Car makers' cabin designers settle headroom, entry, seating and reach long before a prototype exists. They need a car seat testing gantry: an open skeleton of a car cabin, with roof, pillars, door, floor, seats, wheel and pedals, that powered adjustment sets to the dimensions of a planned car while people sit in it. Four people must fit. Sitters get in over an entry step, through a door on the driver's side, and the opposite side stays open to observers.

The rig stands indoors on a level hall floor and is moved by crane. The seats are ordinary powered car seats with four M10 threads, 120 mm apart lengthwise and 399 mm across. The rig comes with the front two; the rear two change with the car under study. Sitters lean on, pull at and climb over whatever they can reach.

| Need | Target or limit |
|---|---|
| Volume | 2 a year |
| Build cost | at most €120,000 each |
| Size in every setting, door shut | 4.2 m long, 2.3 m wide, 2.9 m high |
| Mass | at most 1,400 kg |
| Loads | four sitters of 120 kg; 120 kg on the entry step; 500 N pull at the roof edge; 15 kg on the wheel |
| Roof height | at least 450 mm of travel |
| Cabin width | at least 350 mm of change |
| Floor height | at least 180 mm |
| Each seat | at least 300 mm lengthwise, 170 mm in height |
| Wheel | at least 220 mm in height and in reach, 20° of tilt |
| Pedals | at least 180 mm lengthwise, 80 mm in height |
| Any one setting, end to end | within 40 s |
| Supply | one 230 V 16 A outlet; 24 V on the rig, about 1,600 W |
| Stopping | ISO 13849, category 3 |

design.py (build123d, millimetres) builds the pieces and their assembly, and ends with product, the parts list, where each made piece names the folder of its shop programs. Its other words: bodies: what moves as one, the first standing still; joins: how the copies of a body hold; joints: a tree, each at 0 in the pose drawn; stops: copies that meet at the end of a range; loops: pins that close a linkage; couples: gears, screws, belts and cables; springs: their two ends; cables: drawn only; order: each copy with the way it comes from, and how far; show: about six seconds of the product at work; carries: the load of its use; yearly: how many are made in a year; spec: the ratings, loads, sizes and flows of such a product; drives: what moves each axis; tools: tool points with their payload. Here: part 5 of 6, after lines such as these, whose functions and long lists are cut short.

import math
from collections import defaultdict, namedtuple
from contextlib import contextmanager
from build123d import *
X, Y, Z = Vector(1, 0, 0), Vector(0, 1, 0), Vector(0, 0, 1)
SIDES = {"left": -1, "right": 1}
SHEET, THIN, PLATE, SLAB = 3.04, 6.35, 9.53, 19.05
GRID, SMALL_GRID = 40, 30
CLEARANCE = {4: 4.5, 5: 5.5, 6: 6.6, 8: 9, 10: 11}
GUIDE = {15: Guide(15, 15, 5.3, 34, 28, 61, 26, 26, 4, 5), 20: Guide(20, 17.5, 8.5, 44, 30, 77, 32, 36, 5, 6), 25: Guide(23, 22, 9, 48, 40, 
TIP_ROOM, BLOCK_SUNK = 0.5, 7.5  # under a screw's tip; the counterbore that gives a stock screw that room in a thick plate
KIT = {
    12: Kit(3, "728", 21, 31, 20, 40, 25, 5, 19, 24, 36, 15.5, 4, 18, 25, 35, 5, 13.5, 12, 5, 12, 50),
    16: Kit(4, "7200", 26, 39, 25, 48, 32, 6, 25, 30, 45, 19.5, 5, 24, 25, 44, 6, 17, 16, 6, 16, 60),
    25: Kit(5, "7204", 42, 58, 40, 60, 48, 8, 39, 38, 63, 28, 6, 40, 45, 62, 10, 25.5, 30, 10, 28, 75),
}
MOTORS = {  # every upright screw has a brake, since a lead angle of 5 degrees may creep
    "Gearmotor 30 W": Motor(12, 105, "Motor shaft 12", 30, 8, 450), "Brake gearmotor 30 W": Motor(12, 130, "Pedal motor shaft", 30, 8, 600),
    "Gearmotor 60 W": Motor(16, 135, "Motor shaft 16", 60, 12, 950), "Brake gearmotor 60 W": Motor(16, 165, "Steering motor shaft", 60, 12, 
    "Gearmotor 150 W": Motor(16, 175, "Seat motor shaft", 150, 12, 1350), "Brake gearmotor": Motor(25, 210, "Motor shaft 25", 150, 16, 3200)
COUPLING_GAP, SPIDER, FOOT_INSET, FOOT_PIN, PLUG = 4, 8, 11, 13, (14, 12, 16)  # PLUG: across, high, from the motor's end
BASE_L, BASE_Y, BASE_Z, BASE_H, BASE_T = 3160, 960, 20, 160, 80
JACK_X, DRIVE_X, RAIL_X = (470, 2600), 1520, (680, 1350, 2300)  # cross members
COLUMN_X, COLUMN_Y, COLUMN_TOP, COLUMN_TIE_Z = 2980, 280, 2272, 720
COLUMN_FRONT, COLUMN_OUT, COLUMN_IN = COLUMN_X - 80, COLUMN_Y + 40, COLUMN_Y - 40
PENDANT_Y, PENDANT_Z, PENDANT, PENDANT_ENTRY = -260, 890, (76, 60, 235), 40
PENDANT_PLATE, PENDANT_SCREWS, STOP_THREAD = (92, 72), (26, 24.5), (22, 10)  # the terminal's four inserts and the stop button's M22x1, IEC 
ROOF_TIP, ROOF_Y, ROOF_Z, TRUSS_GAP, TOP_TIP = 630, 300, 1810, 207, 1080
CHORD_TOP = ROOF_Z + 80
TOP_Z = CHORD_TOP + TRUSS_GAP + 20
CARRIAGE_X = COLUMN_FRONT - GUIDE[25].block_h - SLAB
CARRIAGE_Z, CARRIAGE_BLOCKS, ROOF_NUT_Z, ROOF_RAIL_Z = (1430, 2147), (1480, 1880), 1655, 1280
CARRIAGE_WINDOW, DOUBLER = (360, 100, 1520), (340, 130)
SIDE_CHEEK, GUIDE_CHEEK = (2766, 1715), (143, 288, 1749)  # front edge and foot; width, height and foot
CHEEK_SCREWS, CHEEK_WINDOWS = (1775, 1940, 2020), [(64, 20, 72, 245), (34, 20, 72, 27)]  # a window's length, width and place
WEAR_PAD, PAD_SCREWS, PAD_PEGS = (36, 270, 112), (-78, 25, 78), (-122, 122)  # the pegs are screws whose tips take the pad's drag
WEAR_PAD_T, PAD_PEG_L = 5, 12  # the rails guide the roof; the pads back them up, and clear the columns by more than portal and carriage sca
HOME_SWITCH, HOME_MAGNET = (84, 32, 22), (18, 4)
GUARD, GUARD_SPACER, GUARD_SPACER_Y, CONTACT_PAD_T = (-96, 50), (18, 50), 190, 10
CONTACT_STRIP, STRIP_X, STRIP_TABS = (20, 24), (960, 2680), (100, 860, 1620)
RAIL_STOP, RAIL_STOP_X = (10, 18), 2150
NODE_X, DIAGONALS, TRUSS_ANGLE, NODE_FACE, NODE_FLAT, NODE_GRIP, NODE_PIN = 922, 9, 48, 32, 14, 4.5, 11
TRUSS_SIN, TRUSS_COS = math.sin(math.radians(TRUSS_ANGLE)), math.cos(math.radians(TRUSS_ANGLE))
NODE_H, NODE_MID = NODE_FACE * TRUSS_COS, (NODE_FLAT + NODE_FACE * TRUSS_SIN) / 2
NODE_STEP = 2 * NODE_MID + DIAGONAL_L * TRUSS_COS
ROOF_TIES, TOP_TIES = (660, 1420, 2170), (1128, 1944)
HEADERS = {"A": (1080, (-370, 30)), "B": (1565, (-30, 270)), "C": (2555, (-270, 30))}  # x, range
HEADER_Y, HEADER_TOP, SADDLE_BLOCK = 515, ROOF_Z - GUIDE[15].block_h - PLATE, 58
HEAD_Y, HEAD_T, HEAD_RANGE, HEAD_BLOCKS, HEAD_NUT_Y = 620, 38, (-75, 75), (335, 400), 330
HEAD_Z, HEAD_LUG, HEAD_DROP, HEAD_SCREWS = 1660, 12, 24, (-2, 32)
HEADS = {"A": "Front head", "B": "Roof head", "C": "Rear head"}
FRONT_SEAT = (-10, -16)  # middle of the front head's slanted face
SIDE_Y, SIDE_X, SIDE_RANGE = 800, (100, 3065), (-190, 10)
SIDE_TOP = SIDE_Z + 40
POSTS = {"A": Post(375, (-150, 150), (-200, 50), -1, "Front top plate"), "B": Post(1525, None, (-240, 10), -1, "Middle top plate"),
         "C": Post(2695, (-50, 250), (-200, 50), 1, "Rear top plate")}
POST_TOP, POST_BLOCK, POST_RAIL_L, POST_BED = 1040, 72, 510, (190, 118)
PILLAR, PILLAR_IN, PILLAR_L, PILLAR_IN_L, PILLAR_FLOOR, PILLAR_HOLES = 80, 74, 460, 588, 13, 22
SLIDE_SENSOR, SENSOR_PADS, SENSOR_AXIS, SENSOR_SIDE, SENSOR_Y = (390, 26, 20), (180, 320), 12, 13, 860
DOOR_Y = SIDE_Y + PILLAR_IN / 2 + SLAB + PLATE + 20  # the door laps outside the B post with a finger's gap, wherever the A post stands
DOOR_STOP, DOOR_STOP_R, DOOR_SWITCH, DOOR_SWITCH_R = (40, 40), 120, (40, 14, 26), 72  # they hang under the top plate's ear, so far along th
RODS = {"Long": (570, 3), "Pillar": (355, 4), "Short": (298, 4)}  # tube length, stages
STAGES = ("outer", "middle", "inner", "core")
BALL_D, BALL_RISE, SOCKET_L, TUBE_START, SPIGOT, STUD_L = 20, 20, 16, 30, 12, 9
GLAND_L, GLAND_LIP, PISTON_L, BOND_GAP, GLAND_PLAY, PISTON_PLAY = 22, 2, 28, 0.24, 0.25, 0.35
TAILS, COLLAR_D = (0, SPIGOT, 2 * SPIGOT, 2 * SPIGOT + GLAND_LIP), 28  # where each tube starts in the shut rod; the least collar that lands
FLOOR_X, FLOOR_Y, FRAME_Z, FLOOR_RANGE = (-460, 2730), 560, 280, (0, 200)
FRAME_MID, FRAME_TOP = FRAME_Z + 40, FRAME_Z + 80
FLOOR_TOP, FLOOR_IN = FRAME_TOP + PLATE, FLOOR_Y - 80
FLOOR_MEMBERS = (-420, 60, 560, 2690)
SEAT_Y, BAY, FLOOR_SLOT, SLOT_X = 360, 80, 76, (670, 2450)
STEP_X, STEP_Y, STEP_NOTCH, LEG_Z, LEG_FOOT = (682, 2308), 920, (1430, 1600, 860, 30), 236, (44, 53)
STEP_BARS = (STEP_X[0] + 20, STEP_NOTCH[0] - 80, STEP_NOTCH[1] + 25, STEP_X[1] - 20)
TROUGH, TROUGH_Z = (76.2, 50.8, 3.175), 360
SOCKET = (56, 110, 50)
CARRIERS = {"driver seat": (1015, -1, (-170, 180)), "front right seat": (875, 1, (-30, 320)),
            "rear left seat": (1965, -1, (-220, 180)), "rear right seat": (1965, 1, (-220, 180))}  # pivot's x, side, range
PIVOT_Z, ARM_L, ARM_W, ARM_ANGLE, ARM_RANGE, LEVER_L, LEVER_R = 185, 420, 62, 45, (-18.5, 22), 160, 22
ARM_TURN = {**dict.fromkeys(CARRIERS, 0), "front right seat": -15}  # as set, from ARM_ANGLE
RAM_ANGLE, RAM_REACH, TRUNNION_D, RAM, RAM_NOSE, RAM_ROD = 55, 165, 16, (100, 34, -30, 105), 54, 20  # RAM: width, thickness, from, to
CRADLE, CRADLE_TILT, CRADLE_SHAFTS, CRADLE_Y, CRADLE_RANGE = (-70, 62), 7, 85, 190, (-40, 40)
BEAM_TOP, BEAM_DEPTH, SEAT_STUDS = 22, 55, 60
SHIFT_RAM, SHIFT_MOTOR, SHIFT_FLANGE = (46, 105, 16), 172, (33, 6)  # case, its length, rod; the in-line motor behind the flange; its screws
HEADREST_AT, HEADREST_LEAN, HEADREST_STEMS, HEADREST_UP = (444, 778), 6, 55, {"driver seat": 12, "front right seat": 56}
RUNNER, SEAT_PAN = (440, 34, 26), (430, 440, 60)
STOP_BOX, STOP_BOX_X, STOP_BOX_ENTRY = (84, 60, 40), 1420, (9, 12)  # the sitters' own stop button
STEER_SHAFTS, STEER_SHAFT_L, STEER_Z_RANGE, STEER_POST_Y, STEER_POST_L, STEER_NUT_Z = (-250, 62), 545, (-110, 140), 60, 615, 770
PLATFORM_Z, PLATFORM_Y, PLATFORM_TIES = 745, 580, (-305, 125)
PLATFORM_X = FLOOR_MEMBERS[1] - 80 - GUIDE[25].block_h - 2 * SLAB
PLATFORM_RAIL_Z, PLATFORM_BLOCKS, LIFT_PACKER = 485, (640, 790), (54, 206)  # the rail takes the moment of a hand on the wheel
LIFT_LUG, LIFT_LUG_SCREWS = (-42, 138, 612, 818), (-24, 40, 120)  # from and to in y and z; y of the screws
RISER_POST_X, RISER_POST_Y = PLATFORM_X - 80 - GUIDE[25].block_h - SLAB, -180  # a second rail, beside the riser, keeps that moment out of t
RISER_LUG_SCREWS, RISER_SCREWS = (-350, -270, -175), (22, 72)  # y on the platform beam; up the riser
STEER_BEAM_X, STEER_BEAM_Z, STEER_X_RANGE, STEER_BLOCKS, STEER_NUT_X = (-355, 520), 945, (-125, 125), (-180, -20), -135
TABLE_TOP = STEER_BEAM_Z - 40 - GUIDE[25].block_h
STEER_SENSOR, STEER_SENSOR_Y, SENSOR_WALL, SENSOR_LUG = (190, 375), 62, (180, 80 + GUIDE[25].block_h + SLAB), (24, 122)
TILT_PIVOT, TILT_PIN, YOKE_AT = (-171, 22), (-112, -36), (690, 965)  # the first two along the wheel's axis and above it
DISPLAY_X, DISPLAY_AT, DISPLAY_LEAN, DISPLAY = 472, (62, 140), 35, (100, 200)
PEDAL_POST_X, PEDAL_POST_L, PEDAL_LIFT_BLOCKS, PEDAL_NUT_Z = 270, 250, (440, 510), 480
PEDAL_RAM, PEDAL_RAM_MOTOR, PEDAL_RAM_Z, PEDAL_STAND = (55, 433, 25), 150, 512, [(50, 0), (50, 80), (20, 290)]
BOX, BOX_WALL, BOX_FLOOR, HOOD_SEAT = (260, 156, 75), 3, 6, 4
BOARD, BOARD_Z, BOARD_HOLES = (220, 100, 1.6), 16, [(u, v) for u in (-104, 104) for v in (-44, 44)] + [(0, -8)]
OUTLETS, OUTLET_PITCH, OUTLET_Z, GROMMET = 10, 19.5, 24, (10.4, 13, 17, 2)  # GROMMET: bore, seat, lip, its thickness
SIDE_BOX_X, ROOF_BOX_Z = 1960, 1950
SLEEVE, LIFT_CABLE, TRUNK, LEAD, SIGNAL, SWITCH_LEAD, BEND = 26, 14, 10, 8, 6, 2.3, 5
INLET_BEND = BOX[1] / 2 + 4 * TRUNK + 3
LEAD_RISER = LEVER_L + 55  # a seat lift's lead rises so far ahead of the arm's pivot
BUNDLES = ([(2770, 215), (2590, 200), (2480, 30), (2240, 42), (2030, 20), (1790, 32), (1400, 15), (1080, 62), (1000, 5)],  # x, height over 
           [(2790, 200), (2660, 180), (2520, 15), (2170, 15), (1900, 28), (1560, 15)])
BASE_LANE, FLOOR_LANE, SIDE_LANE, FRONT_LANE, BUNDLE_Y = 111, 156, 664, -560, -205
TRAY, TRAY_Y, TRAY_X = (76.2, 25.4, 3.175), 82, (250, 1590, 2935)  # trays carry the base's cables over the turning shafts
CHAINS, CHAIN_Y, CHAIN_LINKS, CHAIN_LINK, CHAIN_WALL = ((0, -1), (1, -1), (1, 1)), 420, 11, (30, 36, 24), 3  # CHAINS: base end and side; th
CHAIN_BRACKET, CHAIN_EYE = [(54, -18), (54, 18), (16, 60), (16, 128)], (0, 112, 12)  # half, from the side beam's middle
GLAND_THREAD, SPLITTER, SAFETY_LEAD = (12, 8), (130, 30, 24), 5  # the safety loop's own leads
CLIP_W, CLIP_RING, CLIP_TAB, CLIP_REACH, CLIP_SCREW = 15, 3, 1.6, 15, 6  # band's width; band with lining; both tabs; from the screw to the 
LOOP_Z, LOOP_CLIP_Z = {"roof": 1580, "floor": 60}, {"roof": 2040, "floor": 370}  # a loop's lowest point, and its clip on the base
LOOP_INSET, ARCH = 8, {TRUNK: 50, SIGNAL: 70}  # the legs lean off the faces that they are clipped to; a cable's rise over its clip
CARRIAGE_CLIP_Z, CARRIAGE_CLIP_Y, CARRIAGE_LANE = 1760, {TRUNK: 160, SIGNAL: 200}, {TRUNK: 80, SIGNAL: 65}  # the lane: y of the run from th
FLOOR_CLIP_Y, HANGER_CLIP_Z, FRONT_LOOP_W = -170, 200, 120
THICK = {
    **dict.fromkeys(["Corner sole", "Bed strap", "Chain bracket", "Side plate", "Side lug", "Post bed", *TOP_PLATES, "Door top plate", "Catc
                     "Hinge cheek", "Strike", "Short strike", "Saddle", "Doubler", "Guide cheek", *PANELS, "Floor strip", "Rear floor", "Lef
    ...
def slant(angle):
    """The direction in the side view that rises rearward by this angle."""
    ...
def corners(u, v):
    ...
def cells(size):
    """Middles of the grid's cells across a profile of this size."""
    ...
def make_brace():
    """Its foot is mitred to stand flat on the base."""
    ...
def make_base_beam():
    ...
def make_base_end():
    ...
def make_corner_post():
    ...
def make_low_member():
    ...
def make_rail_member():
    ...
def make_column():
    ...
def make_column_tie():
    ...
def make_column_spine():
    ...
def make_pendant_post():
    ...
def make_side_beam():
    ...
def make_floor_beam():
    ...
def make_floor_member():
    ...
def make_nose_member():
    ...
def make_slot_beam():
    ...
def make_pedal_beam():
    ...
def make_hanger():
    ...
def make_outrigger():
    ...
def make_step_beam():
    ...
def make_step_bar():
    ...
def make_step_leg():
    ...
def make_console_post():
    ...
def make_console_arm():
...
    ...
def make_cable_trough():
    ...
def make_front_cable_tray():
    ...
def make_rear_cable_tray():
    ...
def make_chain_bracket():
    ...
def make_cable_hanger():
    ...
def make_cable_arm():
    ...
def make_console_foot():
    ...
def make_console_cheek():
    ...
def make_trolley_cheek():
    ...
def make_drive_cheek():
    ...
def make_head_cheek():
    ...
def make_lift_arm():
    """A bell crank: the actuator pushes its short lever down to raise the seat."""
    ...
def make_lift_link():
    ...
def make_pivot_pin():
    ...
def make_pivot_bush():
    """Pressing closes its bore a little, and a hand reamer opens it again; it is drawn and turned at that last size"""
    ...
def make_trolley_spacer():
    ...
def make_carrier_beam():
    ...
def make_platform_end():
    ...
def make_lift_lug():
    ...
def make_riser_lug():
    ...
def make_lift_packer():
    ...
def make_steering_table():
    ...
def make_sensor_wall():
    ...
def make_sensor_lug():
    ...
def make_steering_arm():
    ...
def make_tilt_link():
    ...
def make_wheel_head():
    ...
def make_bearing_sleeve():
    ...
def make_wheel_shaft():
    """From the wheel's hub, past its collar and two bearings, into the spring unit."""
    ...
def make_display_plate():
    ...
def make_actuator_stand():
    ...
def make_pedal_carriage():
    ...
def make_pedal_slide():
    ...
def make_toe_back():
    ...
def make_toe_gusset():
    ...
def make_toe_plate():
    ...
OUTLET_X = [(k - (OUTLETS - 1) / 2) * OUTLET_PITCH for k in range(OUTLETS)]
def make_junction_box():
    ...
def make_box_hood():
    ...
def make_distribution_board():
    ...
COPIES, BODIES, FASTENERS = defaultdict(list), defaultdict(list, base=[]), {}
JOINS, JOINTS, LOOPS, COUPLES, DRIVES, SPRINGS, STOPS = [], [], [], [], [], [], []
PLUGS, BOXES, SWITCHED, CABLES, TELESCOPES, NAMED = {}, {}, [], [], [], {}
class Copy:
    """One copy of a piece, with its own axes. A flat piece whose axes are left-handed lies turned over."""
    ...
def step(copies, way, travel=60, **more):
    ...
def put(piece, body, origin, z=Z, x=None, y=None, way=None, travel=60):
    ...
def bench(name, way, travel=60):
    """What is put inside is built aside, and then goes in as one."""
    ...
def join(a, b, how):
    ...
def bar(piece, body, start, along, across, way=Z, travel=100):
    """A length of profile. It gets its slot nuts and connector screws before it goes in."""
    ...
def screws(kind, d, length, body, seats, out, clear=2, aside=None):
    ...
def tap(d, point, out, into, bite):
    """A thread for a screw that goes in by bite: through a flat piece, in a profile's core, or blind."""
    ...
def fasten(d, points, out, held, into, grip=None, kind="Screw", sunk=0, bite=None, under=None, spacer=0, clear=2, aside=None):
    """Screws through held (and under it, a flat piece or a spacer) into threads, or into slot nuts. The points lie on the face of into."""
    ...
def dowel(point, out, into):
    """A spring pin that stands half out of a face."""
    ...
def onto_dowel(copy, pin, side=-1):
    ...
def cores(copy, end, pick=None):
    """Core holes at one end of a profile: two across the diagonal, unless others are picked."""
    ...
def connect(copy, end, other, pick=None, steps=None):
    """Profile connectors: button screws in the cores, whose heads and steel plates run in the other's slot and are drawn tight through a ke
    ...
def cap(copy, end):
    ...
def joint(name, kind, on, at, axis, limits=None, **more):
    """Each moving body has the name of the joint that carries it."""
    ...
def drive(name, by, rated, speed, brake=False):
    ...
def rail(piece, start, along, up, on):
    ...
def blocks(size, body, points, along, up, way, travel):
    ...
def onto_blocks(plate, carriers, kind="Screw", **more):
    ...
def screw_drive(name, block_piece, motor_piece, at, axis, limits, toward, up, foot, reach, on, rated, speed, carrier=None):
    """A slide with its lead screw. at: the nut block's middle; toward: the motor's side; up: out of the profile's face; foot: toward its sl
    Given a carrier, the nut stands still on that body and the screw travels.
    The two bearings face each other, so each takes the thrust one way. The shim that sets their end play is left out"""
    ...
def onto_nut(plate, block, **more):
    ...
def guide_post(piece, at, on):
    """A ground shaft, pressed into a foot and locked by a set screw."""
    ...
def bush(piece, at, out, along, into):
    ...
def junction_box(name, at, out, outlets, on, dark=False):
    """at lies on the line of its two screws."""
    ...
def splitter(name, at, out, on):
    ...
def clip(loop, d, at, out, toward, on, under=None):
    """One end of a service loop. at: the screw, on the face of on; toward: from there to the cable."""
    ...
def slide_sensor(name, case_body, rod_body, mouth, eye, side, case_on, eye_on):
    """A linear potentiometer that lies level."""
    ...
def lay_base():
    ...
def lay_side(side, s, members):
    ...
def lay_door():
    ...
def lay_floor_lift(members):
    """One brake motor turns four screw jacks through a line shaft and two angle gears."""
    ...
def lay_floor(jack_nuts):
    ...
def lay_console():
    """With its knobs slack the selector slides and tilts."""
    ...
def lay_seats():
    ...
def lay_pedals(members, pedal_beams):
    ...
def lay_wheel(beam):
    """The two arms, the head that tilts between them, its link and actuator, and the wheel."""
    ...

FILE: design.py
def lay_front(members, beams):
    lift, slide, y = "steering lift", "steering slide", -SEAT_Y
    nose, front = FLOOR_MEMBERS[:2]
    post, stand = NAMED["steering post"], put("Actuator stand", "floor", (nose + 40, y, FRAME_Z), X, Y)
    fasten(8, [(nose + 40, y + u, FRAME_MID + v) for u, v in corners(32, 20)], X, stand, members[nose])
    case, ram = step([Copy("Pedal actuator", "floor", (nose + 40 + SLAB, y, PEDAL_RAM_Z), X, Z), Copy("Pedal actuator rod", "pedal slide", (PEDAL_POST_X - 20, y, PEDAL_RAM_Z), -X, Y)], Z, 200)
    fasten(8, case.points([(-40, 0), (40, 0)]), X, case, stand, 10)
    fasten(8, ram.points([(-20, 0), (20, 0)]), -X, ram, NAMED["pedal post"], 10)
    drive("pedal slide", [case, ram], 1500, 15, True)
    PLUGS["pedal slide"] = ("floor", case.at(0, -PEDAL_RAM[0] / 2 - PLUG[1], 40), -case.y)
    for s, beam in beams.items():
        for x in STEER_SHAFTS:
            guide_post("Steering guide shaft", (x, s * (FLOOR_Y - 20), FRAME_TOP), beam)
    axis = Vector(front - 40 - KIT[16].half_h, STEER_POST_Y - 20 - KIT[16].foot, STEER_NUT_Z)
    nut = screw_drive(lift, "Lift nut block", "Brake gearmotor 60 W", axis, Z, STEER_Z_RANGE, -Z, -X, Y, -X, post, 1000, 15)
    slot = Vector(front - 40, STEER_POST_Y + 20)
    rail("Platform rail", slot + Z * PLATFORM_RAIL_Z, Z, -X, post)
    carriers = blocks(25, lift, [slot + Z * z for z in PLATFORM_BLOCKS], Z, -X, Z, 400)
    packer = put("Lift packer", lift, slot + Z * sum(PLATFORM_BLOCKS) / 2 - X * GUIDE[25].block_h, -X, Y)
    slot = Vector(RISER_POST_X + 40, RISER_POST_Y - 20)
    rail("Platform rail", slot + Z * PLATFORM_RAIL_Z, Z, X, NAMED["riser post"])
    riser_carriers = blocks(25, lift, [slot + Z * z for z in PLATFORM_BLOCKS], Z, X, Z, 400)
    with bench("platform", Z, 400):
        cross = bar("Platform beam", lift, (PLATFORM_X, -PLATFORM_Y, PLATFORM_Z - 40), Y, X)
        riser = bar("Riser", lift, (PLATFORM_X, y + 20, PLATFORM_Z), Z, X, -Y, 300)
        connect(riser, 0, cross, corners(20, 20))
        lug = put("Lift lug", lift, (PLATFORM_X + 40, 0, PLATFORM_Z), X, Y)
        fasten(8, [lug.at(u, v - 40) for u in LIFT_LUG_SCREWS for v in cells(cross.h)], X, lug, cross, kind="Flush screw")
        brace = put("Riser lug", lift, (PLATFORM_X - 40, 0, PLATFORM_Z), -X, Y, Z)
        fasten(8, [brace.at(u, v - 40) for u in RISER_LUG_SCREWS for v in cells(cross.h)], -X, brace, cross, kind="Flush screw")
        fasten(8, [riser.at(-40, v, w) for v in cells(riser.h) for w in RISER_SCREWS], -X, brace, riser, kind="Flush screw")
        ends = []
        for s in beams:
            cross.open_end = Y * s
            ends.append(put("Platform end", lift, (0, s * (FLOOR_Y - 20), PLATFORM_Z), Z, X))
            fasten(8, ends[-1].points([(PLATFORM_X + u, v) for u, v in corners(20, 20)[:2]]), Z, ends[-1], cross)
            cap(cross, s > 0)
            for x in STEER_SHAFTS:
                bush("Long ball bush", ends[-1].at(x, 0, SLAB), Z, Y, ends[-1])
        for x in PLATFORM_TIES:
            tie = bar("Platform tie", lift, (x, -PLATFORM_Y, PLATFORM_Z - 20), Y, X, -Z)
            for k, end in enumerate(ends):
                fasten(8, [end.at(x)], Z, end, tie)
                cap(tie, k)
    onto_blocks(lug, carriers, under=packer)
    onto_blocks(brace, riser_carriers)
    onto_nut(lug, nut)
    cap(post, 1)
    cap(NAMED["riser post"], 1)
    with bench("steering table", Z):
        table = put("Steering table", lift, (0, y, TABLE_TOP - SLAB), Z, X)
        onto_blocks(table, blocks(25, lift, [(x, y + 20, STEER_BEAM_Z - 40) for x in STEER_BLOCKS], X, -Z, Z, 20))
        wall = put("Sensor wall", lift, (STEER_SENSOR[0] - sum(SENSOR_PADS) / 2, y + STEER_SENSOR_Y + SLAB / 2, TABLE_TOP), -Y, X, way=Z)
        fasten(6, [wall.at(u, 0, SLAB / 2) for u in (-70, 70)], -Z, table, wall, kind="Flush screw")
    fasten(8, cores(riser, 1, corners(20, 20)), Z, table, riser)
    with bench("steering beam", X, 400):
        beam = bar("Steering beam", slide, (STEER_BEAM_X[0], y, STEER_BEAM_Z), X, Y)
        rail("Steering rail", beam.at(20, -40), X, -Z, beam)
    at = (STEER_NUT_X, y - 40 - KIT[16].half_h, STEER_BEAM_Z - 20 - KIT[16].foot)
    onto_nut(table, screw_drive(slide, "Short nut block", "Gearmotor 60 W", at, X, STEER_X_RANGE, X, -Y, Z, -Z, beam, 1000, 15, carrier=lift))
    lug = put("Sensor lug", slide, (STEER_SENSOR[1], y, STEER_BEAM_Z + 40), Z, X)
    fasten(8, lug.points([(0, -20), (0, 20)]), Z, lug, beam)
    mouth, eye = ((x, y + STEER_SENSOR_Y + SENSOR_SIDE, lug.origin.Z + SLAB + SENSOR_AXIS) for x in STEER_SENSOR)
    slide_sensor(slide, lift, slide, mouth, eye, -Y, [wall, wall], lug)
    junction_box("front", beam.at(0, 20), -X, -Z, beam)
    mount = put("Display head", slide, (DISPLAY_X, y, STEER_BEAM_Z + 40), Z, X)
    fasten(6, mount.points([(-72, -20), (-72, 20)]), Z, mount, beam, 10)
    display = put("Display plate", slide, mount.at(DISPLAY_AT[0], 0, DISPLAY_AT[1]), slant(DISPLAY_LEAN), slant(DISPLAY_LEAN + 90))
    fasten(5, display.points([(0, -16), (0, 16)]), display.z, display, mount, kind="Flush screw")
    lay_wheel(beam)


def lay_header(letter, x, limits, chords):
    name, level = f"{letter} header", HEADER_TOP
    at = (x + SADDLE_BLOCK, 20 + KIT[12].half_h - ROOF_Y, ROOF_Z + 20 - KIT[12].foot)
    carriers = {s: blocks(15, name, [(x + u, s * ROOF_Y, ROOF_Z) for u in (-SADDLE_BLOCK, SADDLE_BLOCK)], X, -Z, -X, x + 100 - ROOF_TIP) for s in chords}
    nut = screw_drive(name, "Small nut block", "Gearmotor 30 W", at, X, limits, X, Y, Z, -Z, chords[-1], 300, 20)
    saddles = {}
    with bench(name, -Z):
        beam = bar("Header", name, (x, -HEADER_Y, level - 20), Y, X)
        for side, s in SIDES.items():
            saddles[s] = put("Saddle", name, (x, s * ROOF_Y, level), Z, X, Y * -s)
            fasten(8, saddles[s].points([(-20, 0), (20, 0)]), Z, saddles[s], beam)
            cap(beam, s > 0)
            body = f"{side} {letter} head"
            rail("Head rail", (x + 20, s * HEADER_Y, level - 40), Y * -s, -Z, beam)
            sliders = blocks(15, body, [(x + 20, s * y, level - 40) for y in HEAD_BLOCKS], Y, -Z, Y * s, 220)
            axis = (x - 40 - KIT[12].half_h, s * HEAD_NUT_Y, level - 20 - KIT[12].foot)
            head_nut = screw_drive(body, "Small nut block", "Gearmotor 30 W", axis, Y * s, HEAD_RANGE, Y * -s, -X, Z, -Z, beam, 300, 15)
            arm = put("Head arm" if s > 0 else "Left head arm", body, (x, 0, level - 40 - GUIDE[15].block_h - SLAB), Z, X, Y * s, -Z)
            onto_blocks(arm, sliders, sunk=BLOCK_SUNK)
            onto_nut(arm, head_nut, kind="Flush screw")
            NAMED[body] = head = put(HEADS[letter], body, (x, s * HEAD_Y + HEAD_T / 2, HEAD_Z), -Y, X, way=Y * s)
            fasten(6, [arm.at(u, HEAD_Y - HEAD_T / 2, SLAB / 2) for u in HEAD_SCREWS], Y * s, head, arm)
    for s, saddle in saddles.items():
        onto_blocks(saddle, carriers[s])
    onto_nut(saddles[-1], nut)
    seats = [Vector(x + u, v, level - 40) for u, v in corners(20, GUARD_SPACER_Y)]
    step([Copy("Guard spacer", name, seat, -Z) for seat in seats], -Z)
    guard = put("Guard plate", name, (x, 0, level - 40 - GUARD_SPACER[1]), -Z, X)
    fasten(8, seats, -Z, guard, beam, kind="Flush screw", spacer=GUARD_SPACER[1])
    NAMED[f"{name} pad"] = contact = put("Contact pad", name, guard.at(w=THIN), -Z, X)
    join(contact, guard, "glue")


def lay_truss(s, chord):
    """Nodes and diagonals are bolted up flat, and then go between the chords."""
    nodes, diagonal = [], None
    pins = [dowel(Vector(NODE_X + k * NODE_STEP, s * ROOF_Y - NODE_PIN, CHORD_TOP), Z, chord) for k in range(0, DIAGONALS + 1, 2)]
    with bench(f"truss {s + 2}", Z):
        for k in range(DIAGONALS + 1):
            up = Z * (-1) ** k
            rise = lambda way: X * way * TRUSS_COS + up * TRUSS_SIN
            node = put("Truss node", "roof", (NODE_X + k * NODE_STEP, s * ROOF_Y + SMALL_GRID / 2, CHORD_TOP + k % 2 * TRUSS_GAP), -Y, X, up, -rise(-1))
            for way in (-1, 1)[k == 0: 2 - (k == DIAGONALS)]:
                face = node.at(way * NODE_MID, NODE_H / 2, SMALL_GRID / 2)
                if way > 0:
                    diagonal = bar("Diagonal", "roof", face, rise(1), Y, rise(1))
                fasten(6, [face], -rise(way), node, diagonal, NODE_FACE, "Button screw", NODE_FACE - NODE_GRIP)
            nodes.append(node)
    for node, pin in zip(nodes[::2], pins):
        onto_dowel(node, pin)
        fasten(6, [node.at(w=SMALL_GRID / 2)], Z, node, chord, NODE_H)
    pins = [dowel(node.at(w=SMALL_GRID / 2 - NODE_PIN), Z, node) for node in nodes[1::2]]
    upper = bar("Upper chord", "roof", (TOP_TIP, s * ROOF_Y, TOP_Z), X, Y)
    for node, pin in zip(nodes[1::2], pins):
        onto_dowel(upper, pin)
        fasten(6, [node.at(w=SMALL_GRID / 2)], -Z, node, upper, NODE_H)
    return upper

def lay_roof():
    with bench("roof", Z, COLUMN_TOP + 60 - CARRIAGE_Z[0]):
        chords = {s: bar("Lower chord", "roof", (ROOF_TIP, s * ROOF_Y, ROOF_Z + 40), X, Y) for s in (-1, 1)}
        ties = [(bar("Roof tie", "roof", (x, 20 - ROOF_Y, CHORD_TOP - 20), Y, X, X, CARRIAGE_X + 40 - x), chords) for x in ROOF_TIES]
        uppers = {s: lay_truss(s, chord) for s, chord in chords.items()}
        ties += [(bar("Roof tie", "roof", (x, 20 - ROOF_Y, TOP_Z), Y, X, X, CARRIAGE_X + 40 - x), uppers) for x in TOP_TIES]
        for tie, pair in ties:
            for end, chord in enumerate(pair.values()):
                connect(tie, end, chord)
        for s, chord in chords.items():
            NAMED[chord] = rail("Roof rail", (ROOF_TIP - 10, s * ROOF_Y, ROOF_Z), X, -Z, chord)
            cap(chord, 0)
            cap(uppers[s], 0)
        for letter, (x, limits) in reversed(HEADERS.items()):
            lay_header(letter, x, limits, chords)
        for s, chord in chords.items():
            stop = put("Rail stop", "roof", (RAIL_STOP_X, s * ROOF_Y, ROOF_Z - GUIDE[15].height), -Z)
            NAMED[chord].hole("clear", CLEARANCE[4], GUIDE[15].height, stop.origin, -Z)
            fasten(4, [stop.at(w=-GUIDE[15].height)], -Z, stop, chord, RAIL_STOP[1], sunk=4, spacer=GUIDE[15].height)
            NAMED["strip", s] = strip = put("Contact strip", "roof", (STRIP_X[s > 0], s * COLUMN_OUT, ROOF_Z), Y * s, X * -s)
            fasten(5, strip.points([(u, 20) for u in STRIP_TABS]), Y * s, strip, chord, 3, "Button screw")
        with bench("carriage", X):
            carriage = put("Carriage", "roof", (CARRIAGE_X, 0, CARRIAGE_Z[0]), X, Y)
            onto_blocks(carriage, blocks(25, "roof", [(COLUMN_FRONT, s * (COLUMN_Y - 20), z) for s in chords for z in CARRIAGE_BLOCKS], Z, -X, X, 20), "Flush screw")
            for d, y in CARRIAGE_CLIP_Y.items():
                clip("roof", d, (CARRIAGE_X + SLAB, y, CARRIAGE_CLIP_Z), X, Y, carriage)
        edge = CARRIAGE_X + SLAB / 2
        for s in chords:
            y = s * COLUMN_OUT
            for chord in (chords[s], uppers[s]):
                fasten(8, cores(chord, 1), X, carriage, chord)
            cheek = put("Side cheek", "roof", (SIDE_CHEEK[0], y, SIDE_CHEEK[1]), Y * s, X, Z)
            for chord in (chords[s], uppers[s]):
                fasten(8, [p + Y * s * 20 - X * 45 for p in cores(chord, 1)], Y * s, cheek, chord, kind="Button screw")
            with bench(f"guide cheek {s + 2}", Y * s):
                guide = put("Guide cheek", "roof", (CARRIAGE_X, y + s * THIN, GUIDE_CHEEK[2]), Y * s, X, Z)
                shoe = put("Wear pad", "roof", guide.at(WEAR_PAD[2], GUIDE_CHEEK[1] / 2), Y * -s, X, Z)
                fasten(5, shoe.points([(0, v) for v in PAD_SCREWS]), Y * -s, shoe, guide, kind="Flush screw")
                pegs = shoe.points([(0, v) for v in PAD_PEGS], -PLATE)
                for seat in pegs:
                    tap(8, seat, Y * s, guide, PLATE)
                    shoe.hole("clear", 8.2, THICK["Wear pad"], seat - Y * s * PLATE, Y * s)
                screws("Screw", 8, PAD_PEG_L, "roof", pegs, Y * s)
            fasten(8, [(edge, y, z) for z in CHEEK_SCREWS], Y * s, guide, carriage, under=cheek)
            if s < 0:
                switch = put("Home switch", "roof", (edge + 22, y - THIN, TOP_Z), -Y, X)
                fasten(4, switch.points([(-36, 0), (-20, 0)]), -Y, switch, cheek, HOME_SWITCH[2], sunk=12)
                PLUGS["home switch"] = ("roof", switch.at(-28, HOME_SWITCH[1] / 2, HOME_SWITCH[2] / 2), Z)
        junction_box("roof", (CARRIAGE_X, 0, ROOF_BOX_Z), -X, Z, carriage)
        splitter("roof", (CARRIAGE_X, -BUNDLE_Y, ROOF_BOX_Z + 50), -X, carriage)
    onto_nut(put("Doubler", "roof", (CARRIAGE_X, 0, ROOF_NUT_Z), -X, Y, way=[X * -30, Z * -200]), NAMED["roof nut"], under=carriage)


def lay_rod(name, kind, lower, upper, stages=None):
    """A telescope between two ball joints; each end is (copy, seat, direction of its stud)."""
    start, end = (seat + out * BALL_RISE for _, seat, out in (lower, upper))
    axis, length, stages = (end - start).normalized(), RODS[kind][0], stages or RODS[kind][1]
    closed = 2 * TUBE_START + SPIGOT + length + GLAND_LIP * (stages - 2)
    drawn, stroke = ((end - start).length - closed) / (stages - 1), length - SPIGOT - GLAND_L - PISTON_L
    bodies = [name] + [f"{name} {stage}" for stage in STAGES[1:stages]]
    tails = [start + axis * (TUBE_START + shut + k * drawn) for k, shut in enumerate(TAILS[:stages])]

    def ball_joint(end_of, centre, way, body):
        copy, seat, out = end_of
        if abs(out.X) < 0.9:
            tap(8, seat, out, copy, STUD_L)
        elif copy.piece != "Front head":
            copy.hole("tap", 8, 2 * HEAD_LUG, seat, out)
        else:
            copy.hole("tap", 8, STUD_L + 2, seat, out, STUD_L + 5)
        return [Copy("Ball stud", copy.body, centre, out), Copy("Ball socket", body, centre, way)]

    joint(name, "ball", lower[0].body, start, axis)  # it lists no range, though its socket meets the stud's neck at about 50 degrees
    with bench(name, [lower[2] * (STUD_L + 1), Y * math.copysign(250, start.Y)]):
        last = stages - 1
        tubes = {last: put(f"{kind} {STAGES[last]} tube", bodies[last], tails[last], axis)}
        nose = put(f"{STAGES[last].title()} plug", bodies[last], end - axis * SOCKET_L, -axis, way=axis)
        join(nose, tubes[last], "glue")
        for k in range(last, 0, -1):
            gland_copy = put(f"{STAGES[k - 1].title()} gland", bodies[k - 1], tails[k - 1] + axis * (tube_length(kind, k - 1) + GLAND_LIP), -axis, travel=length + 30)
            join(put(f"{STAGES[k].title()} piston", bodies[k], tails[k], axis, way=-axis), tubes[k], "glue")
            tubes[k - 1] = put(f"{kind} {STAGES[k - 1]} tube", bodies[k - 1], tails[k - 1], axis, way=-axis, travel=length + 10)
            join(gland_copy, tubes[k - 1], "glue")
        heel = put("Outer plug", name, start + axis * SOCKET_L, axis, way=-axis)
        join(heel, tubes[0], "glue")
        for end_plug in (nose, heel):
            tap(8, end_plug.origin, -end_plug.z, end_plug, 12)
        step(ball_joint(lower, start, axis, name), -axis, 15)
    for k in range(1, stages):
        joint(bodies[k], "slide", bodies[k - 1], tails[k], axis, (-drawn, stroke - drawn))
    aside = {copy: axis * -k * min(drawn, 36 / last) for k in range(1, stages) for copy in BODIES[bodies[k]]}
    step(ball_joint(upper, end, -axis, bodies[last]), [upper[2] * (STUD_L + 1), Y * math.copysign(80, start.Y)], aside=aside)
    LOOPS.append({"between": [bodies[last], upper[0].body], "at": end, "type": "ball"})
    TELESCOPES.append((lower[0].body, upper[0].body, start, end, lower[2], closed, closed + last * stroke))


def lay_rods():
    for side in SIDES:
        heads = {letter: NAMED[f"{side} {letter} head"] for letter in HEADERS}
        on_head = lambda letter, at, out: (heads[letter], heads[letter].at(*at, HEAD_T / 2), out)
        for letter, kind, seat in (("A", "Long", FRONT_SEAT), ("B", "Pillar", (0, -HEAD_DROP)), ("C", "Pillar", (0, -HEAD_DROP))):
            on_post = NAMED[f"{side} {letter} post ball"]
            lay_rod(f"{side} {letter} rod", kind, on_post, on_head(letter, seat, -on_post[2]))
        lay_rod(f"{side} front rail", "Short", on_head("A", (HEAD_LUG, 0), X), on_head("B", (-HEAD_LUG, 0), -X))
        lay_rod(f"{side} rear rail", "Long", on_head("B", (HEAD_LUG, 0), X), on_head("C", (-HEAD_LUG, 0), -X), stages=2)


def lay_out():
    base_members = lay_base()
    for side, s in SIDES.items():
        lay_side(side, s, base_members)
    members, beams, pedal_beams = lay_floor(lay_floor_lift(base_members))
    lay_pedals(members, pedal_beams)
    lay_front(members, beams)
    lay_seats()
    lay_console()
    lay_roof()
    lay_door()
    lay_rods()


# ======== Cables: each is a list of corners

def to(**coordinates):
    """The next corner, by those of x, y and z that change."""
    return coordinates


def cable(d, *stations):
    """A station is a point, a to(...), or the name of the body that carries the points after it."""
    body, way = None, []
    for station in stations:
        if isinstance(station, str):
            body = station
        else:
            point = Vector([station.get(key, v) for key, v in zip("xyz", way[-1][1])] if isinstance(station, dict) else station)
            if not way or (point - way[-1][1]).length > 1:
                way.append((body, point))
    legs = [b - a for (_, a), (_, b) in zip(way, way[1:])]
    turns = [0] + [math.tan(math.radians(a.get_angle(b)) / 2) for a, b in zip(legs, legs[1:])] + [0]
    room = [leg.length / max(turns[k] + turns[k + 1], 0.001) for k, leg in enumerate(legs)]
    through = [[*way[0], legs[0].normalized()]]
    for k, (body, corner) in enumerate(way[1:-1], 1):
        for leg, side in ((legs[k - 1].normalized(), -1), (legs[k].normalized(), 1)):
            point = corner + leg * side * turns[k] * min(max(BEND * d, 3 * d / max(turns[k], 0.1)), room[k - 1], room[k])
            if min((point - other).length for other in (through[-1][1], way[-1][1])) > 1:
                through.append([body, point, leg])
    CABLES.append({"d": d, "finish": "black rubber", "through": through + [[*way[-1], legs[-1].normalized()]]})


def outlet(box_name, k):
    """From the board's socket, out through the grommet."""
    box = BOXES[box_name]
    return [box.body, box.at(OUTLET_X[k], BOARD[1] / 2, OUTLET_Z)]


def inlet(box_name):
    box = BOXES[box_name]
    return [box.body, *(box.at(0, -v, OUTLET_Z) for v in (INLET_BEND, BOX[1] / 2 + 3, BOARD[1] / 2))]


def inlet_bend(box_name):
    return inlet(box_name)[1]


def plug_of(name, off=0):
    """Into a unit's plug; off adds a corner so far in front of it."""
    body, point, out = PLUGS[name]
    return [body, point + out * off, point]


def in_chain(end, s):
    pitch, _, height = CHAIN_LINK
    return [NAMED["chain", end, s].at(u, 0, height / 2) for u in (-40, CHAIN_LINKS * pitch + 80)]


def in_clip(loop, d, body, way):
    middle = NAMED[loop, d, body].at(d / 2 + CLIP_REACH, 0, d / 2 + CLIP_RING)
    return [middle + way * u for u in (-CLIP_W / 2, CLIP_W / 2)]


def service_loop(lift, d):
    """Up and over into the base's clip, down round the loop, and up through the lift's clip.
    From clip to clip the cable hangs free, and its bend rolls half as far as the lift moves; the bend is listed on the lift"""
    down, up = in_clip(lift, d, "base", -Z), in_clip(lift, d, lift, Z)
    first, second = (Vector(leg[0].X, leg[0].Y, LOOP_Z[lift]) for leg in (down, up))
    inset = (second - first).normalized() * LOOP_INSET
    return [to(z=down[0].Z + ARCH[d]), to(x=first.X, y=first.Y), *down, lift, first + inset, second - inset, *up]


def through_carriage(d, y, above=0):
    """From the clip on the carriage's back, over and down, and forward through its window, so far above the middle."""
    return [to(z=CARRIAGE_CLIP_Z + CLIP_W / 2 + ARCH[d]), to(x=COLUMN_FRONT - 20, y=CARRIAGE_LANE[d]), to(z=CARRIAGE_WINDOW[2] + above), to(x=CARRIAGE_X - 40, y=y)]


def wire_base():
    _, socket, _ = PLUGS["supply"]
    tray = lambda y: [to(z=300), to(x=COLUMN_X + 20, y=y, z=BASE_LANE)]
    over_wall = lambda x: [to(x=x + 100), to(x=x + 30, z=BASE_LANE + 32), to(x=x)]
    cable(TRUNK, "base", socket + Y * 18, to(z=inlet_bend("base").Z), *inlet("base"))
    cable(LIFT_CABLE, "base", socket - Y * 18, to(z=250), to(x=COLUMN_X + 70, y=-TRAY_Y - 10), to(x=COLUMN_X, z=BASE_LANE), *over_wall(DRIVE_X + 250), *plug_of("floor", 60))
    cable(TRUNK, *outlet("base", 0), to(z=590), to(y=160), *service_loop("roof", TRUNK), *through_carriage(TRUNK, 160, 20), to(z=inlet_bend("roof").Z), *inlet("roof"))
    cable(LEAD, *outlet("base", 1), to(z=575), to(y=175), to(z=PLUGS["roof"][1].Z), *plug_of("roof", 100))
    cable(SIGNAL, *outlet("base", 9), to(z=560), to(x=PLUGS["pendant"][1].X, y=-180), *plug_of("pendant", 50))
    cable(TRUNK, *outlet("base", 5), to(z=300), to(x=COLUMN_X, z=165), to(x=COLUMN_FRONT - 40), to(y=-140), *service_loop("floor", TRUNK),
          to(z=inlet_bend("floor").Z), *inlet("floor"))
    for side, s in SIDES.items():
        trunk, lead = (8, 7) if s < 0 else (2, 3)
        (start, bend), eye = in_chain(1, s), NAMED[f"{side} side chain"].at(*CHAIN_EYE[:2])
        round_brace = [to(y=s * 290), to(x=BASE_L + 10, y=s * 310), to(y=s * 368), to(x=start.X, y=s * 400)]
        cable(TRUNK, *outlet("base", trunk), to(z=300), to(x=BASE_L - 8, y=s * 220, z=start.Z), *round_brace, start + Y * s * 35, bend,
              f"{side} side", to(y=eye.Y, z=eye.Z), to(x=eye.X - 55), to(y=s * (SIDE_LANE - 5 * LEAD)), to(x=eye.X - 200, z=SIDE_TOP + OUTLET_Z),
              to(x=SIDE_BOX_X + 240), to(y=inlet_bend(f"{side} side").Y), *inlet(f"{side} side"))
        cable(LEAD, *outlet("base", lead), *tray(s * (TRAY_Y - 5)), *over_wall(DRIVE_X + 80), to(y=s * 280), *plug_of(f"{side} side", 30))
    entry = NAMED["front socket"].at(5 - SOCKET[0] / 2, 0, 28)
    start, bend = in_chain(0, -1)
    cable(TRUNK, *outlet("base", 4), *tray(TRAY_Y - 20), to(x=TRAY_X[0] - 30), to(x=120, z=start.Z), to(x=start.X), start, bend,
          *in_clip("front", TRUNK, "base", -X), to(x=entry.X), "floor", to(y=entry.Y - FRONT_LOOP_W, z=BASE_Z), to(y=entry.Y), entry)


def wire_side(side, s):
    """The leads lie side by side along the frame; those of a sliding post end in a rolling loop."""
    units = ["B post", "B post sensor", "A slide sensor", "A slide", "A post", "A post sensor", "C slide sensor", "C post sensor", "C post", "C slide"]
    for k, unit in enumerate(units):
        body, point, out = PLUGS[f"{side} {unit}"]
        turn_x = point.X + 30 * out.X
        way = [to(y=s * (SIDE_LANE - LEAD * (k if k < 6 else OUTLETS - k)))]
        if body.endswith("slide"):
            beyond = POSTS["A"].slide[0] / 2 - 60 if k < 6 else POSTS["C"].slide[1] / 2 + 60
            height = NAMED[f"{side} side chain"].at(*CHAIN_BRACKET[-1]).Z + 2 * SIGNAL if unit == "C slide sensor" else point.Z
            way += [to(x=turn_x + beyond), to(z=height), body, to(x=turn_x), to(y=point.Y)]
        else:
            way += [to(x=turn_x, z=max(point.Z, SIDE_TOP + OUTLET_Z))]
        if (side, unit) == ("left", "C post"):
            way[1:] = [to(x=SIDE_X[1]), to(z=340), body, to(x=point.X + 200, z=430), to(x=point.X + 110), to(z=point.Z), to(x=point.X)]
        cable(SIGNAL if "sensor" in unit else LEAD, *outlet(f"{side} side", k if s < 0 else 9 - k), *way, *plug_of(f"{side} {unit}", 30 * out.X))


def wire_floor():
    for name, (x, s, limits) in CARRIERS.items():
        k, trolley, head = 2 * name.startswith("rear"), f"{name} slide", f"{name} head"
        first, second = (3 - k, 2 - k) if s > 0 else (6 + k, 7 + k)
        cable(LEAD, *outlet("floor", second), to(z=FLOOR_LANE + 12), to(x=PLUGS[trolley][1].X), to(y=PLUGS[trolley][1].Y), *plug_of(trolley))
        riser = x - LEAD_RISER
        cable(LEAD, *outlet("floor", first), to(z=FLOOR_LANE), to(x=riser + limits[0] / 2 - 60), to(y=s * 180),
              trolley, to(x=riser), to(y=s * SEAT_Y), to(z=PLUGS[f"{name} lift"][1].Z), *plug_of(f"{name} lift"))
        # The shift actuator hangs on the lift actuator's second port; its lead runs up the arm and loops over the head
        centre, actuator, lean = NAMED[name][0], NAMED[f"{name} actuator"], ARM_ANGLE + ARM_TURN[name]
        on_arm = lambda u: Vector(x, s * SEAT_Y, PIVOT_Z) + slant(lean) * u + slant(lean + 90) * (ARM_W / 2 + 5)
        on_head = lambda u, v, y=0: centre + slant(-CRADLE_TILT) * u + slant(90 - CRADLE_TILT) * v + Y * y
        across = PLUGS[f"{name} shift"][1].Y - centre.Y
        cable(SIGNAL, actuator.body, actuator.at(30, -RAM[0] / 2), f"{name} lift", on_arm(100), on_arm(ARM_L - 85), head, on_head(-45, -20), on_head(-45, 39), on_head(115, 39),
              on_head(160, -20), on_head(160, -20, across), on_head(115, 39, across), *plug_of(f"{name} shift", 40))
        if name in HEADREST_UP:
            cable(SIGNAL, head, on_head(0, 2 - SHIFT_RAM[0] / 2, 100), on_head(0, -48, 100), on_head(-140, -48, 100), f"{name} shift", on_head(-140, BEAM_TOP + RUNNER[2], 100))


def wire_front():
    slide, lift, trough_x = "steering slide", "steering lift", FLOOR_MEMBERS[0] - 44
    before_shaft = STEER_SHAFTS[0] - STEER_X_RANGE[1] - 35

    def loop(n):
        """A rolling loop for the slide, then a hanging bend for the lift; n counts the cables from the outside."""
        gap = (TRUNK + 1) * n
        return [to(z=1010 - gap), to(x=-110), to(y=-645), to(x=-325 + gap), to(z=870 + gap), lift, to(x=-140 + gap), "floor", to(z=460 - gap)]

    socket = NAMED["front socket"]
    lead_out = socket.at(0, SOCKET[1] / 2 - 18, 28)
    cable(TRUNK, *outlet("front", 0), to(z=815), to(x=before_shaft, y=FRONT_LANE), *loop(0), to(x=-330, y=lead_out.Y), to(z=lead_out.Z), lead_out)
    tails = {"pedal slide": [to(y=-150), to(z=PEDAL_RAM_Z), *plug_of("pedal slide", 170)],
             "pedal lift": [to(y=-110), to(z=440), to(x=PEDAL_POST_X + 140), to(z=510), "pedal slide", to(x=PLUGS["pedal lift"][1].X), *plug_of("pedal lift", 160)],
             lift: [to(y=PLUGS[lift][1].Y), to(z=PLUGS[lift][1].Z), *plug_of(lift)]}
    for k, tail in enumerate(tails.values(), 1):
        cable(LEAD, *outlet("front", k), to(z=815 - 10 * k), to(x=before_shaft, y=FRONT_LANE - 9 * k), *loop(k), to(x=trough_x + 14 * (2 - k)), to(y=-520), to(y=-420, z=TROUGH_Z + 14), *tail)
    cable(LEAD, *outlet("front", 4), to(z=775), to(y=-490), to(x=PLUGS[slide][1].X), *plug_of(slide, 30))
    _, turn, sensor = plug_of(f"{slide} sensor", 20)
    cable(SIGNAL, *outlet("front", 9), to(z=800), lift, to(x=turn.X, y=turn.Y + 25), turn, sensor)
    cable(LEAD, *outlet("front", 8), to(z=825), to(x=-315, y=-245), to(z=YOKE_AT[1]), *plug_of("steering tilt", 105))
    cable(SIGNAL, *outlet("front", 7), to(z=825), to(x=-315, y=-235), to(z=YOKE_AT[1]), to(x=YOKE_AT[0] - 40), to(z=1060), *plug_of("tilt sensor", 60))


def wire_roof():
    """Two bundles in spiral wrap arc over from the box and lie on the ties; each head's lead drops out into a level rolling loop."""
    bundles = (["left A head", "right A head", "A header", "B header"], ["left B head", "right B head", "left C head", "right C head"])
    for n, (units, course) in enumerate(zip(bundles, BUNDLES)):
        spine = [Vector(x, BUNDLE_Y + SLEEVE * n, CHORD_TOP + rise) for x, rise in course]
        cable(SLEEVE, "roof", (spine[0] + spine[1]) / 2, *spine[1:])
        for k, (unit, (across, above)) in enumerate(zip(units, corners(LEAD / 2, LEAD / 2))):
            body, point, _ = PLUGS[unit]
            way = [p + Vector(0, across, above) for p in spine[:3] + [p for p in spine[3:] if p.X > point.X]]
            leave, way = way[-1].X, [to(z=way[0].Z), *way]
            if body == "roof":
                way += [to(x=point.X, y=point.Y + 90), *plug_of(unit, 90)]
            else:
                way += [to(x=leave - 70, z=ROOF_Z + 20 + above), to(x=point.X + HEADERS[body[0]][1][0] / 2 - 95), to(y=point.Y), body, to(x=point.X - 35), *plug_of(unit, 35)]
            cable(LEAD, *outlet("roof", 8 - 4 * n - k), *way)
    cable(LEAD, *outlet("roof", 0), to(z=TOP_Z - 40), to(x=CARRIAGE_X - 110), to(z=PLUGS["C header"][1].Z), *plug_of("C header", 70))
    _, header_plug, _ = PLUGS["C header"]  # the home switch is read by this drive's third input
    cable(SIGNAL, "roof", header_plug - Y * (KIT[12].motor_d / 2 + PLUG[1]) + Z * KIT[12].motor_d / 2, to(z=PLUGS["home switch"][1].Z + 70), to(y=-COLUMN_OUT), *plug_of("home switch", 70))


def wire_switches():
    """Both limit switches of a screw drive go to its motor's cap; the far switch's lead passes on the side that the nut leaves free. The door switch goes to its pillar."""
    for kit, motor, (far, near), foot, free in SWITCHED:
        length = MOTORS[motor.piece].length
        first, second, tail = motor.at(w=length - 8), motor.at(w=length - 20), far.at(w=-kit.switch_l - 12)
        lane = free * (kit.half_w + 9)
        cable(SWITCH_LEAD, motor.body, far.at(w=-kit.switch_l), tail, tail + foot * kit.foot + lane, first + lane, first + free * kit.motor_d / 2)
        cable(SWITCH_LEAD, motor.body, near.at(w=-kit.switch_l), second - foot * kit.foot, second - foot * kit.motor_d / 2)
    switch, (ram, _) = NAMED["door switch"], NAMED["left A post"]
    cable(SWITCH_LEAD, switch.body, *(switch.at(-DOOR_SWITCH[0] / 2 - u, 0, 5) for u in (0, 16)), to(x=ram.origin.X + 30), to(y=-DOOR_Y + 10), to(z=POST_TOP - 150),
          to(x=ram.origin.X), to(y=ram.origin.Y - PILLAR_IN / 2))


def wire_safety():
    """The safety loop has sheaths of its own, and passes through no board and no drive."""
    def port(name, k):
        box = NAMED[f"{name} splitter"]
        return [box.body, box.at(16 * k, -SPLITTER[1] / 2, SPLITTER[2] / 2)]

    socket = lambda s, up=0: ["base", PLUGS["supply"][1] + Vector(0, s * (SOCKET[1] / 2 - 18), up - 23)]
    cable(SIGNAL, *socket(-1), to(y=-195), to(z=PENDANT_Z + PENDANT_ENTRY), to(x=PLUGS["pendant"][1].X, y=PENDANT_Y + 40), to(y=PENDANT_Y),
          to(z=PENDANT_Z + PENDANT[2] - STOP_THREAD[1]))
    cable(SIGNAL, *socket(1, -10), to(y=215), to(z=240), to(x=COLUMN_X + 40), to(x=COLUMN_X - 20, z=140), to(x=COLUMN_FRONT - 20), to(y=-120),
          *service_loop("floor", SIGNAL), port("floor", -3)[1] - Z * 30, *port("floor", -3))
    cable(SIGNAL, *socket(1, 10), to(y=195), to(z=400), to(x=COLUMN_X + 104, z=560), *service_loop("roof", SIGNAL),
          *through_carriage(SIGNAL, port("roof", 2)[1].Y), to(z=ROOF_Z), to(x=port("roof", 2)[1].X, z=CHORD_TOP), *port("roof", 2))
    gland, box = NAMED["gland"].origin, NAMED["stop box"]
    cable(SAFETY_LEAD, *port("floor", 1), to(z=FRAME_Z - 45), to(y=-160), to(x=FLOOR_MEMBERS[3] - 70), to(y=0, z=FRAME_Z), to(x=gland.X), to(z=box.origin.Z + STOP_BOX_ENTRY[1]),
          *(box.at(u, *STOP_BOX_ENTRY) for u in (STOP_BOX[0], 0)), to(z=box.origin.Z + STOP_BOX[2] - STOP_THREAD[1]))
    for s in SIDES.values():
        radius, (front, rear) = LEG_FOOT[0] / 2, (Vector(x, s * (STEP_Y - 20), LEG_Z - 10) for x in STEP_BARS[::3])
        cable(SAFETY_LEAD, *port("floor", s - 1), to(z=FRAME_Z - 65), to(x=FLOOR_X[1] + BOX[2] + 20), to(y=s * FLOOR_IN), to(x=FLOOR_X[1], z=FRAME_Z - 4),
              to(x=rear.X), to(y=rear.Y - s * 55), to(z=rear.Z), rear - Y * s * radius)
        cable(SAFETY_LEAD, "floor", rear - X * radius, to(x=rear.X - 50), to(z=FRAME_Z - 3), to(x=front.X + 50), to(z=front.Z), front + X * radius)
        tail = Vector(STRIP_X[1], s * (COLUMN_OUT + CONTACT_STRIP[0] / 2), ROOF_Z - CONTACT_STRIP[1] / 2)
        cable(SAFETY_LEAD, *port("roof", -s), to(z=ROOF_Z - 50), to(x=tail.X + 50), to(y=tail.Y), to(z=tail.Z), tail)
    for k, (letter, (x, limits)) in enumerate(HEADERS.items()):
        edge = NAMED[f"{letter} header pad"].at(GUARD[0], 0, CONTACT_PAD_T / 2)
        cable(SAFETY_LEAD, *port("roof", (-2, 0, -3)[k]), to(z=CHORD_TOP + 4), to(x=x + limits[0] / 2 - 40), to(x=x + limits[0] / 2 - 110, z=ROOF_Z + 10), to(x=edge.X + limits[0] / 2 - 90), to(y=0),
              f"{letter} header", to(x=edge.X - 35), to(z=edge.Z), edge)


lay_out()
wire_base()
for name_and_sign in SIDES.items():
    wire_side(*name_and_sign)
wire_floor()
wire_front()
wire_roof()
wire_switches()
wire_safety()

if __name__ == "__main__":
    def copies(piece, shape):
        return [place * shape for place in COPIES[piece]]

    assembly = Compound(children=[
        *copies("Base beam", make_base_beam()),  # Base beam
        *copies("Rail member", make_rail_member()),  # Rail member
        *copies("Low member", make_low_member()),  # Low member
        *copies("Base end", make_base_end()),  # Base end
        *copies("Column", make_column()),  # Column
        *copies("Column tie", make_column_tie()),  # Column tie
        *copies("Column spine", make_column_spine()),  # Column spine
        *copies("Corner post", make_corner_post()),  # Corner post
        *copies("Corner cap", make_corner_cap()),  # Corner cap
        *copies("Corner sole", make_corner_sole()),  # Corner sole
        *copies("Bed strap", make_bed_strap()),  # Bed strap
        *copies("Jack bed", make_jack_bed()),  # Jack bed
        *copies("Roof nut block", make_roof_nut_block()),  # Roof nut block
        *copies("Bearing block 25", make_bearing_block_25()),  # Bearing block 25
        *copies("Column cover", make_column_cover()),  # Column cover
        *copies("Junction box", make_junction_box()),  # Junction box
        *copies("Distribution board", make_distribution_board()),  # Distribution board
        *copies("Box hood", make_box_hood()),  # Box hood
        *copies("Brace", make_brace()),  # Brace
        *copies("Brace head", make_brace_head()),  # Brace head
        *copies("Pendant post", make_pendant_post()),  # Pendant post
        *copies("Pendant plate", make_pendant_plate()),  # Pendant plate
        *copies("Side plate", make_side_plate()),  # Side plate
        *copies("Wide nut block", make_wide_nut_block()),  # Wide nut block
        *copies("Bearing block 16", make_bearing_block_16()),  # Bearing block 16
        *copies("Side beam", make_side_beam()),  # Side beam
        *copies("Side lug", make_side_lug()),  # Side lug
        *copies("Dark junction box", make_junction_box()),  # Dark junction box
        *copies("Dark box hood", make_box_hood()),  # Dark box hood
        *copies("Post bed", make_post_bed()),  # Post bed
        *copies("Post nut block", make_post_nut_block()),  # Post nut block
        *copies("Post foot", make_post_foot()),  # Post foot
        *copies("Door top plate", make_door_top_plate()),  # Door top plate
        *copies("Rod wedge", make_rod_wedge()),  # Rod wedge
        *copies("Sensor stand", make_sensor_stand()),  # Sensor stand
        *copies("Fixed foot", make_fixed_foot()),  # Fixed foot
        *copies("Catch top plate", make_catch_top_plate()),  # Catch top plate
        *copies("Rear top plate", make_rear_top_plate()),  # Rear top plate
        *copies("Rear wedge", make_rear_wedge()),  # Rear wedge
        *copies("Cable arm", make_cable_arm()),  # Cable arm
        *copies("Chain bracket", make_chain_bracket()),  # Chain bracket
        *copies("Front top plate", make_front_top_plate()),  # Front top plate
        *copies("Middle top plate", make_middle_top_plate()),  # Middle top plate
        *copies("Front line shaft", make_front_line_shaft()),  # Front line shaft
        *copies("Cross shaft", make_cross_shaft()),  # Cross shaft
        *copies("Shaft foot", make_shaft_foot()),  # Shaft foot
        *copies("Rear line shaft", make_rear_line_shaft()),  # Rear line shaft
        *copies("Front cable tray", make_front_cable_tray()),  # Front cable tray
        *copies("Rear cable tray", make_rear_cable_tray()),  # Rear cable tray
        *copies("Floor member", make_floor_member()),  # Floor member
        *copies("Slot beam", make_slot_beam()),  # Slot beam
        *copies("Cable hanger", make_cable_hanger()),  # Cable hanger
        *copies("Drive cheek", make_drive_cheek()),  # Drive cheek
        *copies("Trolley spacer", make_trolley_spacer()),  # Trolley spacer
        *copies("Lift arm", make_lift_arm()),  # Lift arm

        *copies("Pivot bush", make_pivot_bush()),  # Pivot bush
        *copies("Lift link", make_lift_link()),  # Lift link
        *copies("Trolley cheek", make_trolley_cheek()),  # Trolley cheek
        *copies("Pivot pin", make_pivot_pin()),  # Pivot pin
        *copies("Head cheek", make_head_cheek()),  # Head cheek
        *copies("Carrier beam", make_carrier_beam()),  # Carrier beam
        *copies("Long nut block", make_long_nut_block()),  # Long nut block
        *copies("Pedal beam", make_pedal_beam()),  # Pedal beam
        *copies("Steering post", make_steering_post()),  # Steering post
        *copies("Steering sill", make_steering_sill()),  # Steering sill
        *copies("Nose member", make_nose_member()),  # Nose member
        *copies("Hanger", make_hanger()),  # Hanger
        *copies("Jack plate", make_jack_plate()),  # Jack plate
        *copies("Floor beam", make_floor_beam()),  # Floor beam
        *copies("Outrigger", make_outrigger()),  # Outrigger
        *copies("Step bar", make_step_bar()),  # Step bar
        *copies("Step beam", make_step_beam()),  # Step beam
        *copies("Step leg", make_step_leg()),  # Step leg
        *copies("Front panel", make_front_panel()),  # Front panel
        *copies("Floor panel", make_floor_panel()),  # Floor panel
        *copies("Console panel", make_console_panel()),  # Console panel
        *copies("Rear floor", make_rear_floor()),  # Rear floor
        *copies("Floor strip", make_floor_strip()),  # Floor strip
        *copies("Left step", make_left_step()),  # Left step
        *copies("Right step", make_right_step()),  # Right step
        *copies("Cable trough", make_cable_trough()),  # Cable trough
        *copies("Pedal carriage", make_pedal_carriage()),  # Pedal carriage
        *copies("Pedal post", make_pedal_post()),  # Pedal post
        *copies("Small nut block", make_small_nut_block()),  # Small nut block
        *copies("Bearing block 12", make_bearing_block_12()),  # Bearing block 12
        *copies("Pedal slide", make_pedal_slide()),  # Pedal slide
        *copies("Toe back", make_toe_back()),  # Toe back
        *copies("Toe gusset", make_toe_gusset()),  # Toe gusset
        *copies("Toe plate", make_toe_plate()),  # Toe plate
        *copies("Actuator stand", make_actuator_stand()),  # Actuator stand
        *copies("Lift nut block", make_lift_nut_block()),  # Lift nut block
        *copies("Lift packer", make_lift_packer()),  # Lift packer
        *copies("Platform beam", make_platform_beam()),  # Platform beam
        *copies("Riser", make_riser()),  # Riser
        *copies("Lift lug", make_lift_lug()),  # Lift lug
        *copies("Riser lug", make_riser_lug()),  # Riser lug
        *copies("Platform end", make_platform_end()),  # Platform end
        *copies("Platform tie", make_platform_tie()),  # Platform tie
        *copies("Steering table", make_steering_table()),  # Steering table
        *copies("Sensor wall", make_sensor_wall()),  # Sensor wall
        *copies("Steering beam", make_steering_beam()),  # Steering beam
        *copies("Short nut block", make_short_nut_block()),  # Short nut block
        *copies("Sensor lug", make_sensor_lug()),  # Sensor lug
        *copies("Display plate", make_display_plate()),  # Display plate
        *copies("Steering arm", make_steering_arm()),  # Steering arm
        *copies("Wheel head", make_wheel_head()),  # Wheel head
        *copies("Bearing sleeve", make_bearing_sleeve()),  # Bearing sleeve
        *copies("Wheel shaft", make_wheel_shaft()),  # Wheel shaft
        *copies("Tilt link", make_tilt_link()),  # Tilt link
        *copies("Console post", make_console_post()),  # Console post
        *copies("Console foot", make_console_foot()),  # Console foot
        *copies("Console arm", make_console_arm()),  # Console arm
        *copies("Console cheek", make_console_cheek()),  # Console cheek
